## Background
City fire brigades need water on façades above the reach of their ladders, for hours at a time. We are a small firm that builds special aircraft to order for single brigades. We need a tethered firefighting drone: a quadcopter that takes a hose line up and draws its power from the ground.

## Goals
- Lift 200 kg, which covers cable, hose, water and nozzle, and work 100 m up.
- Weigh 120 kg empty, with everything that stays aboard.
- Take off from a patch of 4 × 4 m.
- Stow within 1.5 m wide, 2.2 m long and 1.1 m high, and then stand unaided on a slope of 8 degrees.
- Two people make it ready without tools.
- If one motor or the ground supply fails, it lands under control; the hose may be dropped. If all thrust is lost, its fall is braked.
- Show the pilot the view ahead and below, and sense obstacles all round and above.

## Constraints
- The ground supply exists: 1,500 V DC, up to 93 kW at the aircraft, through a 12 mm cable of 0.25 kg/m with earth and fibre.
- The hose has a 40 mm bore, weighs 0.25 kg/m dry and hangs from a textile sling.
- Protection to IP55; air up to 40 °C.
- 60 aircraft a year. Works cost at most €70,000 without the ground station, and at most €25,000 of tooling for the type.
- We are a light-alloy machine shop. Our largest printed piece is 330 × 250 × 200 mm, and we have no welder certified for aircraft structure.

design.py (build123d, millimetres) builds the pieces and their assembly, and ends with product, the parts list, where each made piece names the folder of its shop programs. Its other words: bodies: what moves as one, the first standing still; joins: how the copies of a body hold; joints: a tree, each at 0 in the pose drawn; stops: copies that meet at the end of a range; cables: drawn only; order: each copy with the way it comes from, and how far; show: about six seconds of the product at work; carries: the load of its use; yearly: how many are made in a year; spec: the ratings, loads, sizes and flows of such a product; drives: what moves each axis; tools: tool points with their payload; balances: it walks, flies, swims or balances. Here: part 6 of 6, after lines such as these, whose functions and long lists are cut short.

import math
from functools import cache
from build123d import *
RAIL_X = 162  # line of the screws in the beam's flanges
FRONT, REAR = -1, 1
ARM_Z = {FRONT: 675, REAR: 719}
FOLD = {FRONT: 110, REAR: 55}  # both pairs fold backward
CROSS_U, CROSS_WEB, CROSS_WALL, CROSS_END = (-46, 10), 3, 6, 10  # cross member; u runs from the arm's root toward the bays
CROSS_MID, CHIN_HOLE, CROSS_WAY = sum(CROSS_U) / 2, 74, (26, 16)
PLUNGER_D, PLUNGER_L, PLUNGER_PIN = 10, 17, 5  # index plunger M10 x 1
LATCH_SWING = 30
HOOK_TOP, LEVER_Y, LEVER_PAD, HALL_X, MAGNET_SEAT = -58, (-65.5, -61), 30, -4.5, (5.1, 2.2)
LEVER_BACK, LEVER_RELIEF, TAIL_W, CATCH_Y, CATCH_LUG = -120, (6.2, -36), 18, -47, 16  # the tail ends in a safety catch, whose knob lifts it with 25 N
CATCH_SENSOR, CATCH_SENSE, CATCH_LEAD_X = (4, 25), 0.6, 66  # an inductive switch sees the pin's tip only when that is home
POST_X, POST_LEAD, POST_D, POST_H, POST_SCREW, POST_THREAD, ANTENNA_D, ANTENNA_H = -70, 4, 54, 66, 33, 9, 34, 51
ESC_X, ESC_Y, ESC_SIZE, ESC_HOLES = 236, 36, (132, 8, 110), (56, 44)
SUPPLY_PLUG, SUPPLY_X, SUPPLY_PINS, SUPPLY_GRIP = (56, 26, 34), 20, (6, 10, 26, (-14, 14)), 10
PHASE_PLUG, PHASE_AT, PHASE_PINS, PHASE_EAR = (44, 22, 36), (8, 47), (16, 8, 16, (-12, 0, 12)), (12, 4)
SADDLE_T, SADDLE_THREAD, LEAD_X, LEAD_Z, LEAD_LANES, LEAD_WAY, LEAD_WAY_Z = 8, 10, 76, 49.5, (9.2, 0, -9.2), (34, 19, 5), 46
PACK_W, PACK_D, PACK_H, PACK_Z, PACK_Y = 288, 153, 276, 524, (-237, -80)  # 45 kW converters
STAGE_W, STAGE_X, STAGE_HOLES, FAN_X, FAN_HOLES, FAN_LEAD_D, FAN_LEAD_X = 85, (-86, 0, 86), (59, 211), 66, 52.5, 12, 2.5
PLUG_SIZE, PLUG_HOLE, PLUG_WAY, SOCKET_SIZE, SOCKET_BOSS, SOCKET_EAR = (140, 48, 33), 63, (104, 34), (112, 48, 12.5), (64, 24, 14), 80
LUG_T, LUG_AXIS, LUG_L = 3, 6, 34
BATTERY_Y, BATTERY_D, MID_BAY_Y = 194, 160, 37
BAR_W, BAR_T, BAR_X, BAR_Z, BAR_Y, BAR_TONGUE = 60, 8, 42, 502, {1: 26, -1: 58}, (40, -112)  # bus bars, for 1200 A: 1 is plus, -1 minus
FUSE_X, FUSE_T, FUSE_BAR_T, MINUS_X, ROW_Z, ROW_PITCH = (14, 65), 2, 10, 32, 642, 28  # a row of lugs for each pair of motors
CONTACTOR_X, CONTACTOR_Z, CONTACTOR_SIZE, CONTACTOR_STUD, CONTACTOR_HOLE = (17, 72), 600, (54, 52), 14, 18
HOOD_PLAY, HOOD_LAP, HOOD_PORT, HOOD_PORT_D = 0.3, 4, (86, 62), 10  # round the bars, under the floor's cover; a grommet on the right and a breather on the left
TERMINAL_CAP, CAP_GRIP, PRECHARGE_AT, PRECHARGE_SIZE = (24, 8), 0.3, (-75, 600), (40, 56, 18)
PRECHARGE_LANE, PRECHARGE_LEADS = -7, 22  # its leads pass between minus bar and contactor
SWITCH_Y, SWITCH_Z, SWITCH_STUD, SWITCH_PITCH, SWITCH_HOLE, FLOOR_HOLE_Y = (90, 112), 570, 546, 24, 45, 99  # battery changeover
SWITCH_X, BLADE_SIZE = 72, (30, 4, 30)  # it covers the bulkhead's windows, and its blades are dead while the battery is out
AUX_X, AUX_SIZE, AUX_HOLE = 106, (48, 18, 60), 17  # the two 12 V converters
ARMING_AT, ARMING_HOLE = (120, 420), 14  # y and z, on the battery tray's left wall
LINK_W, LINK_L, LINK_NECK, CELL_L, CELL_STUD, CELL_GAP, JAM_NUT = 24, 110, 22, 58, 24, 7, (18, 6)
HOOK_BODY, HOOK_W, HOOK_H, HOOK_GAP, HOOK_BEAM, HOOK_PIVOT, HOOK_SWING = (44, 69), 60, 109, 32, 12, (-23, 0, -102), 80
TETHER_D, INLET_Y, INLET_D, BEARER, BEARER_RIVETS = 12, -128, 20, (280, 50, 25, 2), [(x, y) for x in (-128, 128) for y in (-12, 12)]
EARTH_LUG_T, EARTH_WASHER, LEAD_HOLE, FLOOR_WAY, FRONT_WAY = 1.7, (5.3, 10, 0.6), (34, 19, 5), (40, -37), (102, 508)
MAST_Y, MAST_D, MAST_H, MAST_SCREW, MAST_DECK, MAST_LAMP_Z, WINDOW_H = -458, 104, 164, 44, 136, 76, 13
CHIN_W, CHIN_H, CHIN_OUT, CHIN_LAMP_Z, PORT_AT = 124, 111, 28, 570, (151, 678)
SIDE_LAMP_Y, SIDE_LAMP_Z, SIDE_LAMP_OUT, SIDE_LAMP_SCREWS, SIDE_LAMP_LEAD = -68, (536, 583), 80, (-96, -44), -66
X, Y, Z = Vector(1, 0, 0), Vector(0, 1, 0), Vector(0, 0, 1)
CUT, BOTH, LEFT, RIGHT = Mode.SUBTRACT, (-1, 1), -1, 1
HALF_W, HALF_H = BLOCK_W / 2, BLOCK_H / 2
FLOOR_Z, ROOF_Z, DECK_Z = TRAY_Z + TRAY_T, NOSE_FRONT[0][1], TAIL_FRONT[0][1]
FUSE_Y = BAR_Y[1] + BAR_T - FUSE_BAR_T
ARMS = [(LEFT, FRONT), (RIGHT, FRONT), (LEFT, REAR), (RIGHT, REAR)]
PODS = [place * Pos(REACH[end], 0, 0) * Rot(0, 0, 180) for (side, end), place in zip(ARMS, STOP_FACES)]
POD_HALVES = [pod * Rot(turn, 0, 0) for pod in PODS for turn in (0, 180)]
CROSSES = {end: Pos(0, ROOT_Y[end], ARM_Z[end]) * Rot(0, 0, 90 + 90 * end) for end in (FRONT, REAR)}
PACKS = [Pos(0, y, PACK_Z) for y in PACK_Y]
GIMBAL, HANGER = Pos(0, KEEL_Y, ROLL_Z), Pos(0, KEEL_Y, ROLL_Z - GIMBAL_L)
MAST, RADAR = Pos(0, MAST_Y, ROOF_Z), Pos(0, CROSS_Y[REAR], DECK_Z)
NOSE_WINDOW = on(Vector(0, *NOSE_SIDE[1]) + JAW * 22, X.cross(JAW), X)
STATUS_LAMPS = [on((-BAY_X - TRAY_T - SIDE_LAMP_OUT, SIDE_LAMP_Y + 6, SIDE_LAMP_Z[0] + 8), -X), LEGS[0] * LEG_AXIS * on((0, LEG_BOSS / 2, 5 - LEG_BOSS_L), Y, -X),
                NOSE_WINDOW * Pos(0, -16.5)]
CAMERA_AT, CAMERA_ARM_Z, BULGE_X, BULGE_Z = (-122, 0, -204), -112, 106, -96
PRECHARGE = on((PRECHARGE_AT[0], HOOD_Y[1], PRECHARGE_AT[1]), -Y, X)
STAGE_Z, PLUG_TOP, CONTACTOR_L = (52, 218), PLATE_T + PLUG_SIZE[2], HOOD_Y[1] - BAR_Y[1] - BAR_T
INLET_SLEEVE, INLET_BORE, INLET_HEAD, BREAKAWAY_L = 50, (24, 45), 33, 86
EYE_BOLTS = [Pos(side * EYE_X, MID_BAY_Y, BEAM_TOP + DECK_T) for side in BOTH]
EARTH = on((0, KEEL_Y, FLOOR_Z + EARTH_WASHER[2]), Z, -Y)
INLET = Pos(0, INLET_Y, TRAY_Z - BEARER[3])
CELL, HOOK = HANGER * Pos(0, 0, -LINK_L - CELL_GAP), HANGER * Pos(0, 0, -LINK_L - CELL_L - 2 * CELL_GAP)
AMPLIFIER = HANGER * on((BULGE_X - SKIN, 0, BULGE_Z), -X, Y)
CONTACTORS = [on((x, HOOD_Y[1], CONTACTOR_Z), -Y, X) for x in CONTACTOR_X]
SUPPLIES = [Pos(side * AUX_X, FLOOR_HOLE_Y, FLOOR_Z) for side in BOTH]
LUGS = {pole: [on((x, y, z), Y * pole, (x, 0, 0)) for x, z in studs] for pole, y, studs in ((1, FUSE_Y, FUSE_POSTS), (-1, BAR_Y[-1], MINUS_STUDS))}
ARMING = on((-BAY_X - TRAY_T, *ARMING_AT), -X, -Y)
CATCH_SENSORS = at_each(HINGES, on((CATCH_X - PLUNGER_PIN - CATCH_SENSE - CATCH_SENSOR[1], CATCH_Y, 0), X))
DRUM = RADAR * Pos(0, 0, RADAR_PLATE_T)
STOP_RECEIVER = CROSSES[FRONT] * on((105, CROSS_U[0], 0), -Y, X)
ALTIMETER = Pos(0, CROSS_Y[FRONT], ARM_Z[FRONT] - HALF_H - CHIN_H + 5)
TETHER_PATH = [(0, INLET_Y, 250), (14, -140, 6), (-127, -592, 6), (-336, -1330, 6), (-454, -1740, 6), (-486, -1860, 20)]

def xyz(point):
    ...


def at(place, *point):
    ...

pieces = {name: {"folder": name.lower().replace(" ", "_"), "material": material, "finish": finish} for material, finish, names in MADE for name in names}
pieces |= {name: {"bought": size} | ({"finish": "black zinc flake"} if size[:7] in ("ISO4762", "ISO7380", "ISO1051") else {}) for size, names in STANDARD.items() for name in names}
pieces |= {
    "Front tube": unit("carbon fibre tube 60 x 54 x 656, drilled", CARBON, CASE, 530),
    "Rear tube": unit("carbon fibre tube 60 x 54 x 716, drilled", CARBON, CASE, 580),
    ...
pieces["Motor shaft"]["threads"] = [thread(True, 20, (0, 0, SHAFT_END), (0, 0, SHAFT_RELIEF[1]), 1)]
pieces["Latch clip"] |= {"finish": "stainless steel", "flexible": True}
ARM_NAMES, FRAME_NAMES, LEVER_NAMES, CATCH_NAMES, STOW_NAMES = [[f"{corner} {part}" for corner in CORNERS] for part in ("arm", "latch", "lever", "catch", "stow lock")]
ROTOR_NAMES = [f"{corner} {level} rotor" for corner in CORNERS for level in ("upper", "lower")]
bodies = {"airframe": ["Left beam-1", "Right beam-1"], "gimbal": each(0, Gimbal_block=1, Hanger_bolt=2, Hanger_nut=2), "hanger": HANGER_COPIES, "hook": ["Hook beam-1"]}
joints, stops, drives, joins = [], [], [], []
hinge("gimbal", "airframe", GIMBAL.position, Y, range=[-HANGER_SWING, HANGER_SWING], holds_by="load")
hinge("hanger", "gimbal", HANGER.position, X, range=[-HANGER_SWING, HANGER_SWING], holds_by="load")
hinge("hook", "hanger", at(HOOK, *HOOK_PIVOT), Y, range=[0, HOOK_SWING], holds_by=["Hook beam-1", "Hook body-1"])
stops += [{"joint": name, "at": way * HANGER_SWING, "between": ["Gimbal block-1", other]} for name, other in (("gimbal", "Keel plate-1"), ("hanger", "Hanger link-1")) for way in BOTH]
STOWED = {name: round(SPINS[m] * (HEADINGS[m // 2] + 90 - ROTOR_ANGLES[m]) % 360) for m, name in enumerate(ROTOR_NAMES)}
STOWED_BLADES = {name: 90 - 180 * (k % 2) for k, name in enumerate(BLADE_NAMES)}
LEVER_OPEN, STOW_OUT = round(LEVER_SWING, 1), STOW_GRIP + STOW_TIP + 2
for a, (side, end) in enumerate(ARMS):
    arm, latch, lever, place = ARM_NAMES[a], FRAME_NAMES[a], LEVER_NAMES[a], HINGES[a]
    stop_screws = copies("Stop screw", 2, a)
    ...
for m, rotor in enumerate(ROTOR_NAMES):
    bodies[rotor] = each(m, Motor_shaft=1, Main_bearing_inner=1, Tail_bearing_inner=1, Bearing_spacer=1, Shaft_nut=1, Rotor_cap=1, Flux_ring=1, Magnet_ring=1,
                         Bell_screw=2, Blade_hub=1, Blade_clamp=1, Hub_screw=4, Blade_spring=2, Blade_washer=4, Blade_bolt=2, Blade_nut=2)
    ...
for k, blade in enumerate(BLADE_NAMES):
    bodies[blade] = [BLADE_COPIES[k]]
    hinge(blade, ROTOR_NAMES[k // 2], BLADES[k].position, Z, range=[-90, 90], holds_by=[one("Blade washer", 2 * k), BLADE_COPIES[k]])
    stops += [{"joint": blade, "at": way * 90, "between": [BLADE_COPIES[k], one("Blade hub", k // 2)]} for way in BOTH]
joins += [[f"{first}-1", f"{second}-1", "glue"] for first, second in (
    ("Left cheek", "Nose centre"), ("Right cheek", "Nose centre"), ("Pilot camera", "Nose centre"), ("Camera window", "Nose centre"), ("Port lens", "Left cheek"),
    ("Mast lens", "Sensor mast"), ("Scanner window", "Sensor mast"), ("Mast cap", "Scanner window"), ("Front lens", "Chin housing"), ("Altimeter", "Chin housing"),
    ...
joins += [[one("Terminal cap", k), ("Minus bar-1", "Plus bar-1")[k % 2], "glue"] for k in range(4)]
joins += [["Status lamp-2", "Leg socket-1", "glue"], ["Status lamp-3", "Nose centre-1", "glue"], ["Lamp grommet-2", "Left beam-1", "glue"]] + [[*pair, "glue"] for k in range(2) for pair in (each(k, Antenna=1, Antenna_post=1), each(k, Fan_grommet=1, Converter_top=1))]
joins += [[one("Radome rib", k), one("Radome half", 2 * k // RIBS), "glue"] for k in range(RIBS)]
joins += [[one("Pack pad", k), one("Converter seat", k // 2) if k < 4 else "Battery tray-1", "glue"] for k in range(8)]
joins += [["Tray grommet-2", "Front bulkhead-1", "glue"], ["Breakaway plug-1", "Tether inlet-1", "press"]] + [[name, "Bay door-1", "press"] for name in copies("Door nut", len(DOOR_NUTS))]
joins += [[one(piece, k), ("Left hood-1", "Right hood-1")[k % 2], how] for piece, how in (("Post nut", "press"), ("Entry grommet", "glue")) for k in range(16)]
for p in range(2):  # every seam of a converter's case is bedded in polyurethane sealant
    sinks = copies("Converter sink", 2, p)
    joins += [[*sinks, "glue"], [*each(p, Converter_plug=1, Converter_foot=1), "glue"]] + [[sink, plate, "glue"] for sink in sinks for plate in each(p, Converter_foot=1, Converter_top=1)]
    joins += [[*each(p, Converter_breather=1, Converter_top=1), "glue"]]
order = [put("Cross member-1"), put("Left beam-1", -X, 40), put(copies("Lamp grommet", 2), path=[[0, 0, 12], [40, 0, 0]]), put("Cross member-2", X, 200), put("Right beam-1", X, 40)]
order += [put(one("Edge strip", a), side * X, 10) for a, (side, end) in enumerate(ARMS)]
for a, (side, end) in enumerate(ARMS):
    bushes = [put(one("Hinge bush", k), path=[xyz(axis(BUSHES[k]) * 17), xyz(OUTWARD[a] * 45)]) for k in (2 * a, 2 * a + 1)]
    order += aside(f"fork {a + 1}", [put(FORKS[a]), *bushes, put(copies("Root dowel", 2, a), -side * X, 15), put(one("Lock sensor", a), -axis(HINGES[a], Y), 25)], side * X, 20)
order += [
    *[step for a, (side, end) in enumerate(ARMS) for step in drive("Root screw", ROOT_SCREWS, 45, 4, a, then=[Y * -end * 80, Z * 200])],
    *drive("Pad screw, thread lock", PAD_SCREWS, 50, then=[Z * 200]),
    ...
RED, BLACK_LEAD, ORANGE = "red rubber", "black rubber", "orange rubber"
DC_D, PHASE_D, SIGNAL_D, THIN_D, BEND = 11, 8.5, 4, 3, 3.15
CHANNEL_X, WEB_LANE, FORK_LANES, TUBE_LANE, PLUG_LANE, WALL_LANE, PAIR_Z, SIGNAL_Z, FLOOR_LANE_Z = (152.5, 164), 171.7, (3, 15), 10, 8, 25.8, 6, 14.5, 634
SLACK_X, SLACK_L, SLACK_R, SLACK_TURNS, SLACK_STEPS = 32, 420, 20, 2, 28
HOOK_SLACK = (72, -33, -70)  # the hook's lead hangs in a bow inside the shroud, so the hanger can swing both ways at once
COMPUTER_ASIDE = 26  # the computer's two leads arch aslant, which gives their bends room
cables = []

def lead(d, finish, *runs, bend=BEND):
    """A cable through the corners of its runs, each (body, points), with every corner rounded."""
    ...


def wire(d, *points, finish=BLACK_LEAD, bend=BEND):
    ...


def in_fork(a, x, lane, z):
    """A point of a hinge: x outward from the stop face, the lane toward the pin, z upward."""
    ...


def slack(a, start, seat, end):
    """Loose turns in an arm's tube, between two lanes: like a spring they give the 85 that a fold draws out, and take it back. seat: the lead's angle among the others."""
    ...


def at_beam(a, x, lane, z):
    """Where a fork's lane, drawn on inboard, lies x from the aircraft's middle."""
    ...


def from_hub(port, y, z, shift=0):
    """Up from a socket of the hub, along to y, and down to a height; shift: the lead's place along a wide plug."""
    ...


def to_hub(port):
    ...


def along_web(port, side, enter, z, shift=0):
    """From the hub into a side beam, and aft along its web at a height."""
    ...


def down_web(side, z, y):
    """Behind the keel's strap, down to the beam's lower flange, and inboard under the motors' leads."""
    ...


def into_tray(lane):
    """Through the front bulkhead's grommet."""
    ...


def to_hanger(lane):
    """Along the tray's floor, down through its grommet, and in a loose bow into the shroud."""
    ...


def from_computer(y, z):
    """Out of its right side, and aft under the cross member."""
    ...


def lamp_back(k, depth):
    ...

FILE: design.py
for a, (side, end) in enumerate(ARMS):
    arm, pod, plug_x, port = ARM_NAMES[a], PODS[a], ESC_X + SUPPLY_X + SUPPLY_PLUG[0] / 2, f"arm {a + 1}"
    for pole, finish, rows in ((1, RED, (0, 1) if end == FRONT else (2, 3)), (-1, BLACK_LEAD, (1, 2) if end == FRONT else (0, 3))):
        z = end * pole * PAIR_Z
        for k, (x, lane, row) in enumerate(zip(CHANNEL_X, FORK_LANES, rows)):
            start, across = at(LUGS[pole][2 * row + (side == RIGHT)], LUG_L, 0, LUG_AXIS), end * (1 - 2 * k)  # 1: the pin's side of the tube
            along = [(side * x, start.Y, start.Z), (side * x, MID_BAY_Y + end * 95, start.Z), (side * x, end * 270, ARM_Z[end] + z)]
            lead(DC_D, finish, ("airframe", [start, *along, at_beam(a, x, -end * lane, z), in_fork(a, -28, -end * lane, z)]),
                 (arm, [*slack(a, (across * TUBE_LANE, z), end * pole * (90 - 45 * across), (across * TUBE_LANE, z)), at(pod, plug_x, -side * across * TUBE_LANE, z)]))
    for m, level in ((2 * a, 1), (2 * a + 1, -1)):
        for lane in LEAD_LANES:
            lead(PHASE_D, BLACK_LEAD, (arm, [at(POD_HALVES[m], x, lane, LEAD_Z) for x in (ESC_X + PHASE_AT[0] - PHASE_PLUG[2], LEAD_X)]))
        lane, z, shift = -end * 8, level * SIGNAL_Z, side * 3 * (level + 1)
        if end == FRONT:
            way = [*from_hub(port, -356, ARM_Z[end] + z, shift), at_beam(a, 136, lane, z)]
        else:
            way = [*along_web(port, side, 706.5 + 2.5 * level, ARM_Z[end] + z, shift), (side * WEB_LANE, 290, ARM_Z[end] + z), (side * 152, 340, ARM_Z[end] + z), at_beam(a, 152, lane, z)]
        lead(SIGNAL_D, BLACK_LEAD, ("airframe", [*way, in_fork(a, -28, lane, z)]),
             (arm, [*slack(a, (0, z), 90 * level, (-side * level * PLUG_LANE, z)), at(pod, plug_x, level * PLUG_LANE, z)]))
    along_wall = ((CATCH_LEAD_X, CATCH_Y), (CATCH_LEAD_X, 3.5 - WALL_LANE), (CATCH_LEAD_X + 24, -WALL_LANE), (SLACK_L - 10, -WALL_LANE),
                  (SLACK_L, -WALL_LANE), (SLACK_L + 10, 0.5 - WALL_LANE), (SLACK_X + SLACK_L, 2 - WALL_LANE))
    lead(2, BLACK_LEAD, (arm, [CATCH_SENSORS[a].position, *[in_fork(a, x, y, 0) for x, y in along_wall], at(pod, plug_x, side * (WALL_LANE - 6), 0)]))
    lane, shift = 1 if end == FRONT else -17, -side * 6
    if end == FRONT:
        way = [*from_hub(port, -364, ARM_Z[end] + SIGNAL_Z, shift), at_beam(a, 136, lane, SIGNAL_Z)]
        for y, lane_, z in ((1.55, -4, SIGNAL_Z), (-1.55, -6, 10)):  # the antenna's two coax leads
            turn = at_beam(a, 167, lane_, z)
            wire(THIN_D, *[in_fork(a, POST_X + POST_LEAD, y, height) for height in (HALF_H + POST_H - 5, z)], in_fork(a, -100, lane_, z), turn,
                 (side * CROSS_WAY[0], turn.Y, ARM_Z[end] + z - 12), at(CROSSES[end], side * CROSS_WAY[0], CROSS_U[0], z - 12))
    else:
        way = [*along_web(port, side, 714, 739, shift), (side * WEB_LANE, 300, 739), (side * 159, 345, ARM_Z[end] + SIGNAL_Z), at_beam(a, 159, lane, SIGNAL_Z)]
    wire(THIN_D, *way, in_fork(a, -22, lane, SIGNAL_Z), in_fork(a, HALL_X, -22, 0), in_fork(a, HALL_X, HOOK_TOP + 22.2, 0))

SOCKET_Z, BAY_FRONT, BAY_BACK = BAR_Z + BAR_T + 6, [y - SOCKET_SIZE[1] / 2 for y in PACK_Y], [y + SOCKET_SIZE[1] / 2 for y in PACK_Y]
wire(TETHER_D, at(INLET, 0, 0, -INLET_SLEEVE - BREAKAWAY_L), *TETHER_PATH, bend=10)
for way, y in ((-1, BAY_BACK[0]), (1, BAY_FRONT[1])):
    wire(9, (0, INLET_Y + way * 8.5, SOCKET_Z), (0, y, SOCKET_Z), finish=ORANGE)
    wire(THIN_D, *[(x, INLET_Y + way * x, SOCKET_Z) for x in (6, 12)], (12, y, SOCKET_Z), finish=ORANGE)  # the interlock loop
wire(THIN_D, (-21, BAY_BACK[0], SOCKET_Z), (-21, BAY_FRONT[1], SOCKET_Z), finish=ORANGE)
wire(5, (0, INLET_Y + 8.5, BAR_Z + 3), (0, -100, BAR_Z + 3), (0, -62, BAR_Z + 1), (0, -38, EARTH.position.Z + 2.8), at(EARTH, 18.25, 0, 2.8), finish="green rubber")  # the tether's earth core
wire(THIN_D, *from_computer(-462, 648), *into_tray(-1), (96.5, -170, FRONT_WAY[1]), (96.5, INLET_Y, SOCKET_Z), (8.5, INLET_Y, SOCKET_Z), finish="yellow rubber")  # its fibre
wire(SIGNAL_D, *from_hub("converters", -352, 660), *into_tray(-2)[:2], (91, -290, FRONT_WAY[1]), (0, -290, SOCKET_Z), (0, BAY_FRONT[0], SOCKET_Z))
wire(SIGNAL_D, (-15, BAY_BACK[0], SOCKET_Z), (-15, BAY_FRONT[1], SOCKET_Z))
wire(SIGNAL_D, (0, BAY_BACK[1], SOCKET_Z), (0, -40, SOCKET_Z), (0, -12, BAR_Z + 6), (0, 50, BAR_Z + 6), (0, 76, BAR_Z + 12), (0, SWITCH_Y[0], BAR_Z + 12))
for pack in PACKS:
    for x in (-56, 28, 56):  # 1500 V, earth and CAN to each stage
        wire(8, at(pack, x, 0, PLUG_TOP), at(pack, x, 0, STAGE_Z[0]), finish=ORANGE)
    for side in BOTH:
        wire(THIN_D, *[at(pack, side * x, 0, z) for x, z in ((FAN_LEAD_X, STAGE_Z[1]), (FAN_LEAD_X, 234), (FAN_X, 234), (FAN_X, PACK_H - 28))])
for side, port, place in zip(BOTH, ("supply A", "supply B"), SUPPLIES):
    for y, finish in ((-3, RED), (3, BLACK_LEAD)):
        wire(SIGNAL_D, at(place, side * (SWITCH_X - AUX_X), y, 20), at(place, -side * AUX_SIZE[0] / 2, y, 20), finish=finish)
    wire(SIGNAL_D, *along_web(port, side, 699, 699), *down_web(side, 699, FLOOR_HOLE_Y), at(place, 0, 0, FLOOR_LANE_Z - FLOOR_Z), at(place, 0, 0, AUX_SIZE[2]), finish=RED)
COIL_X, COIL_Y = HOOD_PORT
wire(5, *along_web("contactors", RIGHT, 694, 690), *down_web(RIGHT, 690, COIL_Y), (126, COIL_Y, FLOOR_LANE_Z), (126, COIL_Y, 504), (COIL_X, COIL_Y, 504), (COIL_X, COIL_Y, 577))
wire(THIN_D, *[(x, COIL_Y, z) for x, z in ((CONTACTOR_X[1] - 12, 575.8), (CONTACTOR_X[1] - 12, 562), (CONTACTOR_X[0] + 12, 562), (CONTACTOR_X[0] + 12, 575.8))])
wire(THIN_D, at(CONTACTORS[0], -CONTACTOR_SIZE[0] / 2, 0, 9), at(PRECHARGE, PRECHARGE_SIZE[0] / 2, 0, 9))
for way, end_at in ((-1, [(x, BAR_Y[1] + BAR_T / 2) for x in (PRECHARGE_LANE, 5)]), (1, [(PRECHARGE_LANE, FUSE_Y + FUSE_BAR_T)])):  # the precharge unit's leads, to plus bar and fuse bar
    start = at(PRECHARGE, PRECHARGE_SIZE[0] / 2, way * PRECHARGE_LEADS, 9)
    wire(THIN_D, start, *[(x, y, start.Z) for x, y in ((PRECHARGE_LANE, start.Y), *end_at)], finish=RED)
wire(THIN_D, *along_web("arming", LEFT, 694, 694), (-WEB_LANE, -60, 694), (-WEB_LANE, -30, 665), (-WEB_LANE, 20, 665), (-WEB_LANE, 60, 650), (-RAIL_X, 100, 650), (-RAIL_X, ARMING_AT[0], 650),
     (-RAIL_X, ARMING_AT[0], 600), at(ARMING, 0, 120, 5), at(ARMING, 0, 22, 5))
wire(SIGNAL_D, *from_hub("stop", -443, 0)[:2], at(STOP_RECEIVER, 0, 74, 9), at(STOP_RECEIVER, 0, 22, 9))
for rail in "AB":
    way = from_hub(f"computer {rail}", -472, ARM_Z[FRONT] + 34)
    wire(6, *way[:2], *[(x - COMPUTER_ASIDE, y, z) for x, y, z in way[2:]])
wire(SIGNAL_D, *along_web("parachute", LEFT, 719, 748), (-WEB_LANE, 280, 748), (-150.5, 335, 748), (-150.5, 421, 748), (-CROSS_WAY[0], 421, ARM_Z[REAR]), at(CROSSES[REAR], CROSS_WAY[0], CROSS_U[0], 0))
for side, eye in zip(BOTH, EYE_BOLTS):  # the parachute's aramid bridles lie on the covers, and end over the centre of mass
    wire(6, *[(side * x, y, z) for x, y, z in ((76, 605, 797.2), (100, 582, 808), (146, 500, 807.5), (148, 280, 807.5), (179, 250, 794), (181, 215, 783.5), (181, 100, 783.5), (178, 75, 789))],
         at(eye, side * 3.5, 13, 18), finish="#24272c plastic")
wire(SIGNAL_D, *along_web("radar", RIGHT, 719, 748), (WEB_LANE, 300, 748), at(RADAR, 0, -50, 748 - DECK_Z), at(DRUM, 0, -50, 0))
wire(THIN_D, *along_web("side lamp", LEFT, 690, 686), (-WEB_LANE, -120, 650), (-RAIL_X, -90, 650), (-RAIL_X, SIDE_LAMP_LEAD, 650), (-RAIL_X, SIDE_LAMP_LEAD, SIDE_LAMP_Z[1] - 5), lamp_back(1, 0)[0])
wire(2, STATUS_LAMPS[0].position, at(STATUS_LAMPS[0], 0, 0, -40), lamp_back(1, 24)[1] + Z * -3, lamp_back(1, 0)[0] + Z * -2)
wire(2, *from_hub("status lamp", -352, 590), at(STATUS_LAMPS[1], 40, 0, 3), at(STATUS_LAMPS[1], 4.5, 0, 3))
wire(2, STATUS_LAMPS[2].position, at(STATUS_LAMPS[2], 0, 0, -14), (0, -500, 614), (-80, -480, 640), *[point + Z * -2.5 for point in lamp_back(2, 22)[::-1]])
wire(THIN_D, *from_hub("front lamp", -352, CHIN_LAMP_Z - 5), (0, -420, CHIN_LAMP_Z - 5), lamp_back(0, 0)[0])
wire(THIN_D, *from_hub("altimeter", -352, 590), at(ALTIMETER, 0, 10, 65), at(ALTIMETER, 0, 10, 20))
wire(THIN_D, *lamp_back(2, 22), (-90, -462, 745), *to_hub("port lamp"))
wire(THIN_D, *lamp_back(3, 40), (-12, -458, 774), *to_hub("mast lamp 1"))
wire(THIN_D, *lamp_back(4, 50), (-8, -448, 780), *to_hub("mast lamp 2"))
wire(THIN_D, at(MAST, 2, 10, MAST_DECK), at(MAST, 2, 10, 0), *to_hub("scanner"))
wire(THIN_D, at(NOSE_WINDOW, 0, 0, -24), at(NOSE_WINDOW, 0, 0, -40), (7, -498, 665), at(CROSSES[FRONT], 7, CROSS_U[0] - 34, -10))
(hook_way, hook_bow), (cell_way, cell_bow), (camera_way, camera_bow) = [to_hanger(lane) for lane in range(3)]
lead(SIGNAL_D, BLACK_LEAD, ("airframe", [*from_hub("hook", -352, 680), *hook_way]), ("hanger", [hook_bow[0], at(HANGER, *HOOK_SLACK), at(HANGER, 18.5, -18.5, -100), at(HOOK, 18.5, -18.5, 0)]))
lead(SIGNAL_D, BLACK_LEAD, ("airframe", [*from_hub("amplifier", -352, 670), *cell_way]), ("hanger", [*cell_bow, at(AMPLIFIER, 0, 0, 62), at(AMPLIFIER, 0, 0, 20)]))
lead(SIGNAL_D, BLACK_LEAD, ("airframe", [*from_computer(-470, 652), *camera_way]),
     ("hanger", [*camera_bow, at(HANGER, 20, -30, -85), *[at(HANGER, x, y, CAMERA_ARM_Z) for x, y in ((-30, -26), (-54, 0), (CAMERA_AT[0], 0))], at(HANGER, *CAMERA_AT[:2], CAMERA_AT[2] + 40)]))
lead(THIN_D, BLACK_LEAD, ("hanger", [at(AMPLIFIER, 0, 12, 20), at(AMPLIFIER, 0, 12, 66), at(CELL, 37, 0, -CELL_L / 2), at(CELL, 22, 0, -CELL_L / 2)]))

product = {
    "name": "Tethered firefighting drone",
    "yearly": 60,
    "pieces": pieces,
    "bodies": bodies,
    "joins": joins,
    "joints": joints,
    "stops": stops,
    "drives": drives,
    "tools": [{"on": "Hook beam-1", "at": xyz(at(HOOK, 0, 0, HOOK_PIVOT[2])), "payload_kg": 200}],
    "carries": [{"on": ["Hook beam-1"], "newtons": 2000}],
    "balances": True,
    "cables": cables,
    "order": order,
    "show": [
        {"light": True, "seconds": 0.3},
        {"move": {name: 1080 for name in ROTOR_NAMES} | {"gimbal": 20, "hanger": 10}, "seconds": 1.3, "steady": True},
        {"move": {name: 2160 for name in ROTOR_NAMES} | {"gimbal": -10, "hanger": -20}, "seconds": 1.3, "steady": True},
        {"move": {name: 2160 + angle for name, angle in STOWED.items()} | {"gimbal": 0, "hanger": 0, "hook": HOOK_SWING}, "seconds": 0.7},
        {"move": STOWED_BLADES | {name: PLUNGER_PIN for name in CATCH_NAMES} | {"hook": 0}, "seconds": 0.6},
        {"move": {name: LEVER_OPEN for name in LEVER_NAMES} | {name: STOW_OUT for name in STOW_NAMES}, "seconds": 0.4},
        {"move": {name: LATCH_SWING for name in FRAME_NAMES}, "seconds": 0.3},
        {"move": {name: FOLD[end] for name, (side, end) in zip(ARM_NAMES, ARMS)}, "seconds": 1.2},
        {"move": {name: 0 for name in STOW_NAMES}, "seconds": 0.3},
    ],
    # The covers only shed water: the converters, their sockets and the bought units are sealed, the bus lies in its sealed hood, and the varnished hub has sealed plugs.
    "spec": {"grams": 120000, "volts": 1500, "watts": 93000, "ip": 55},
}
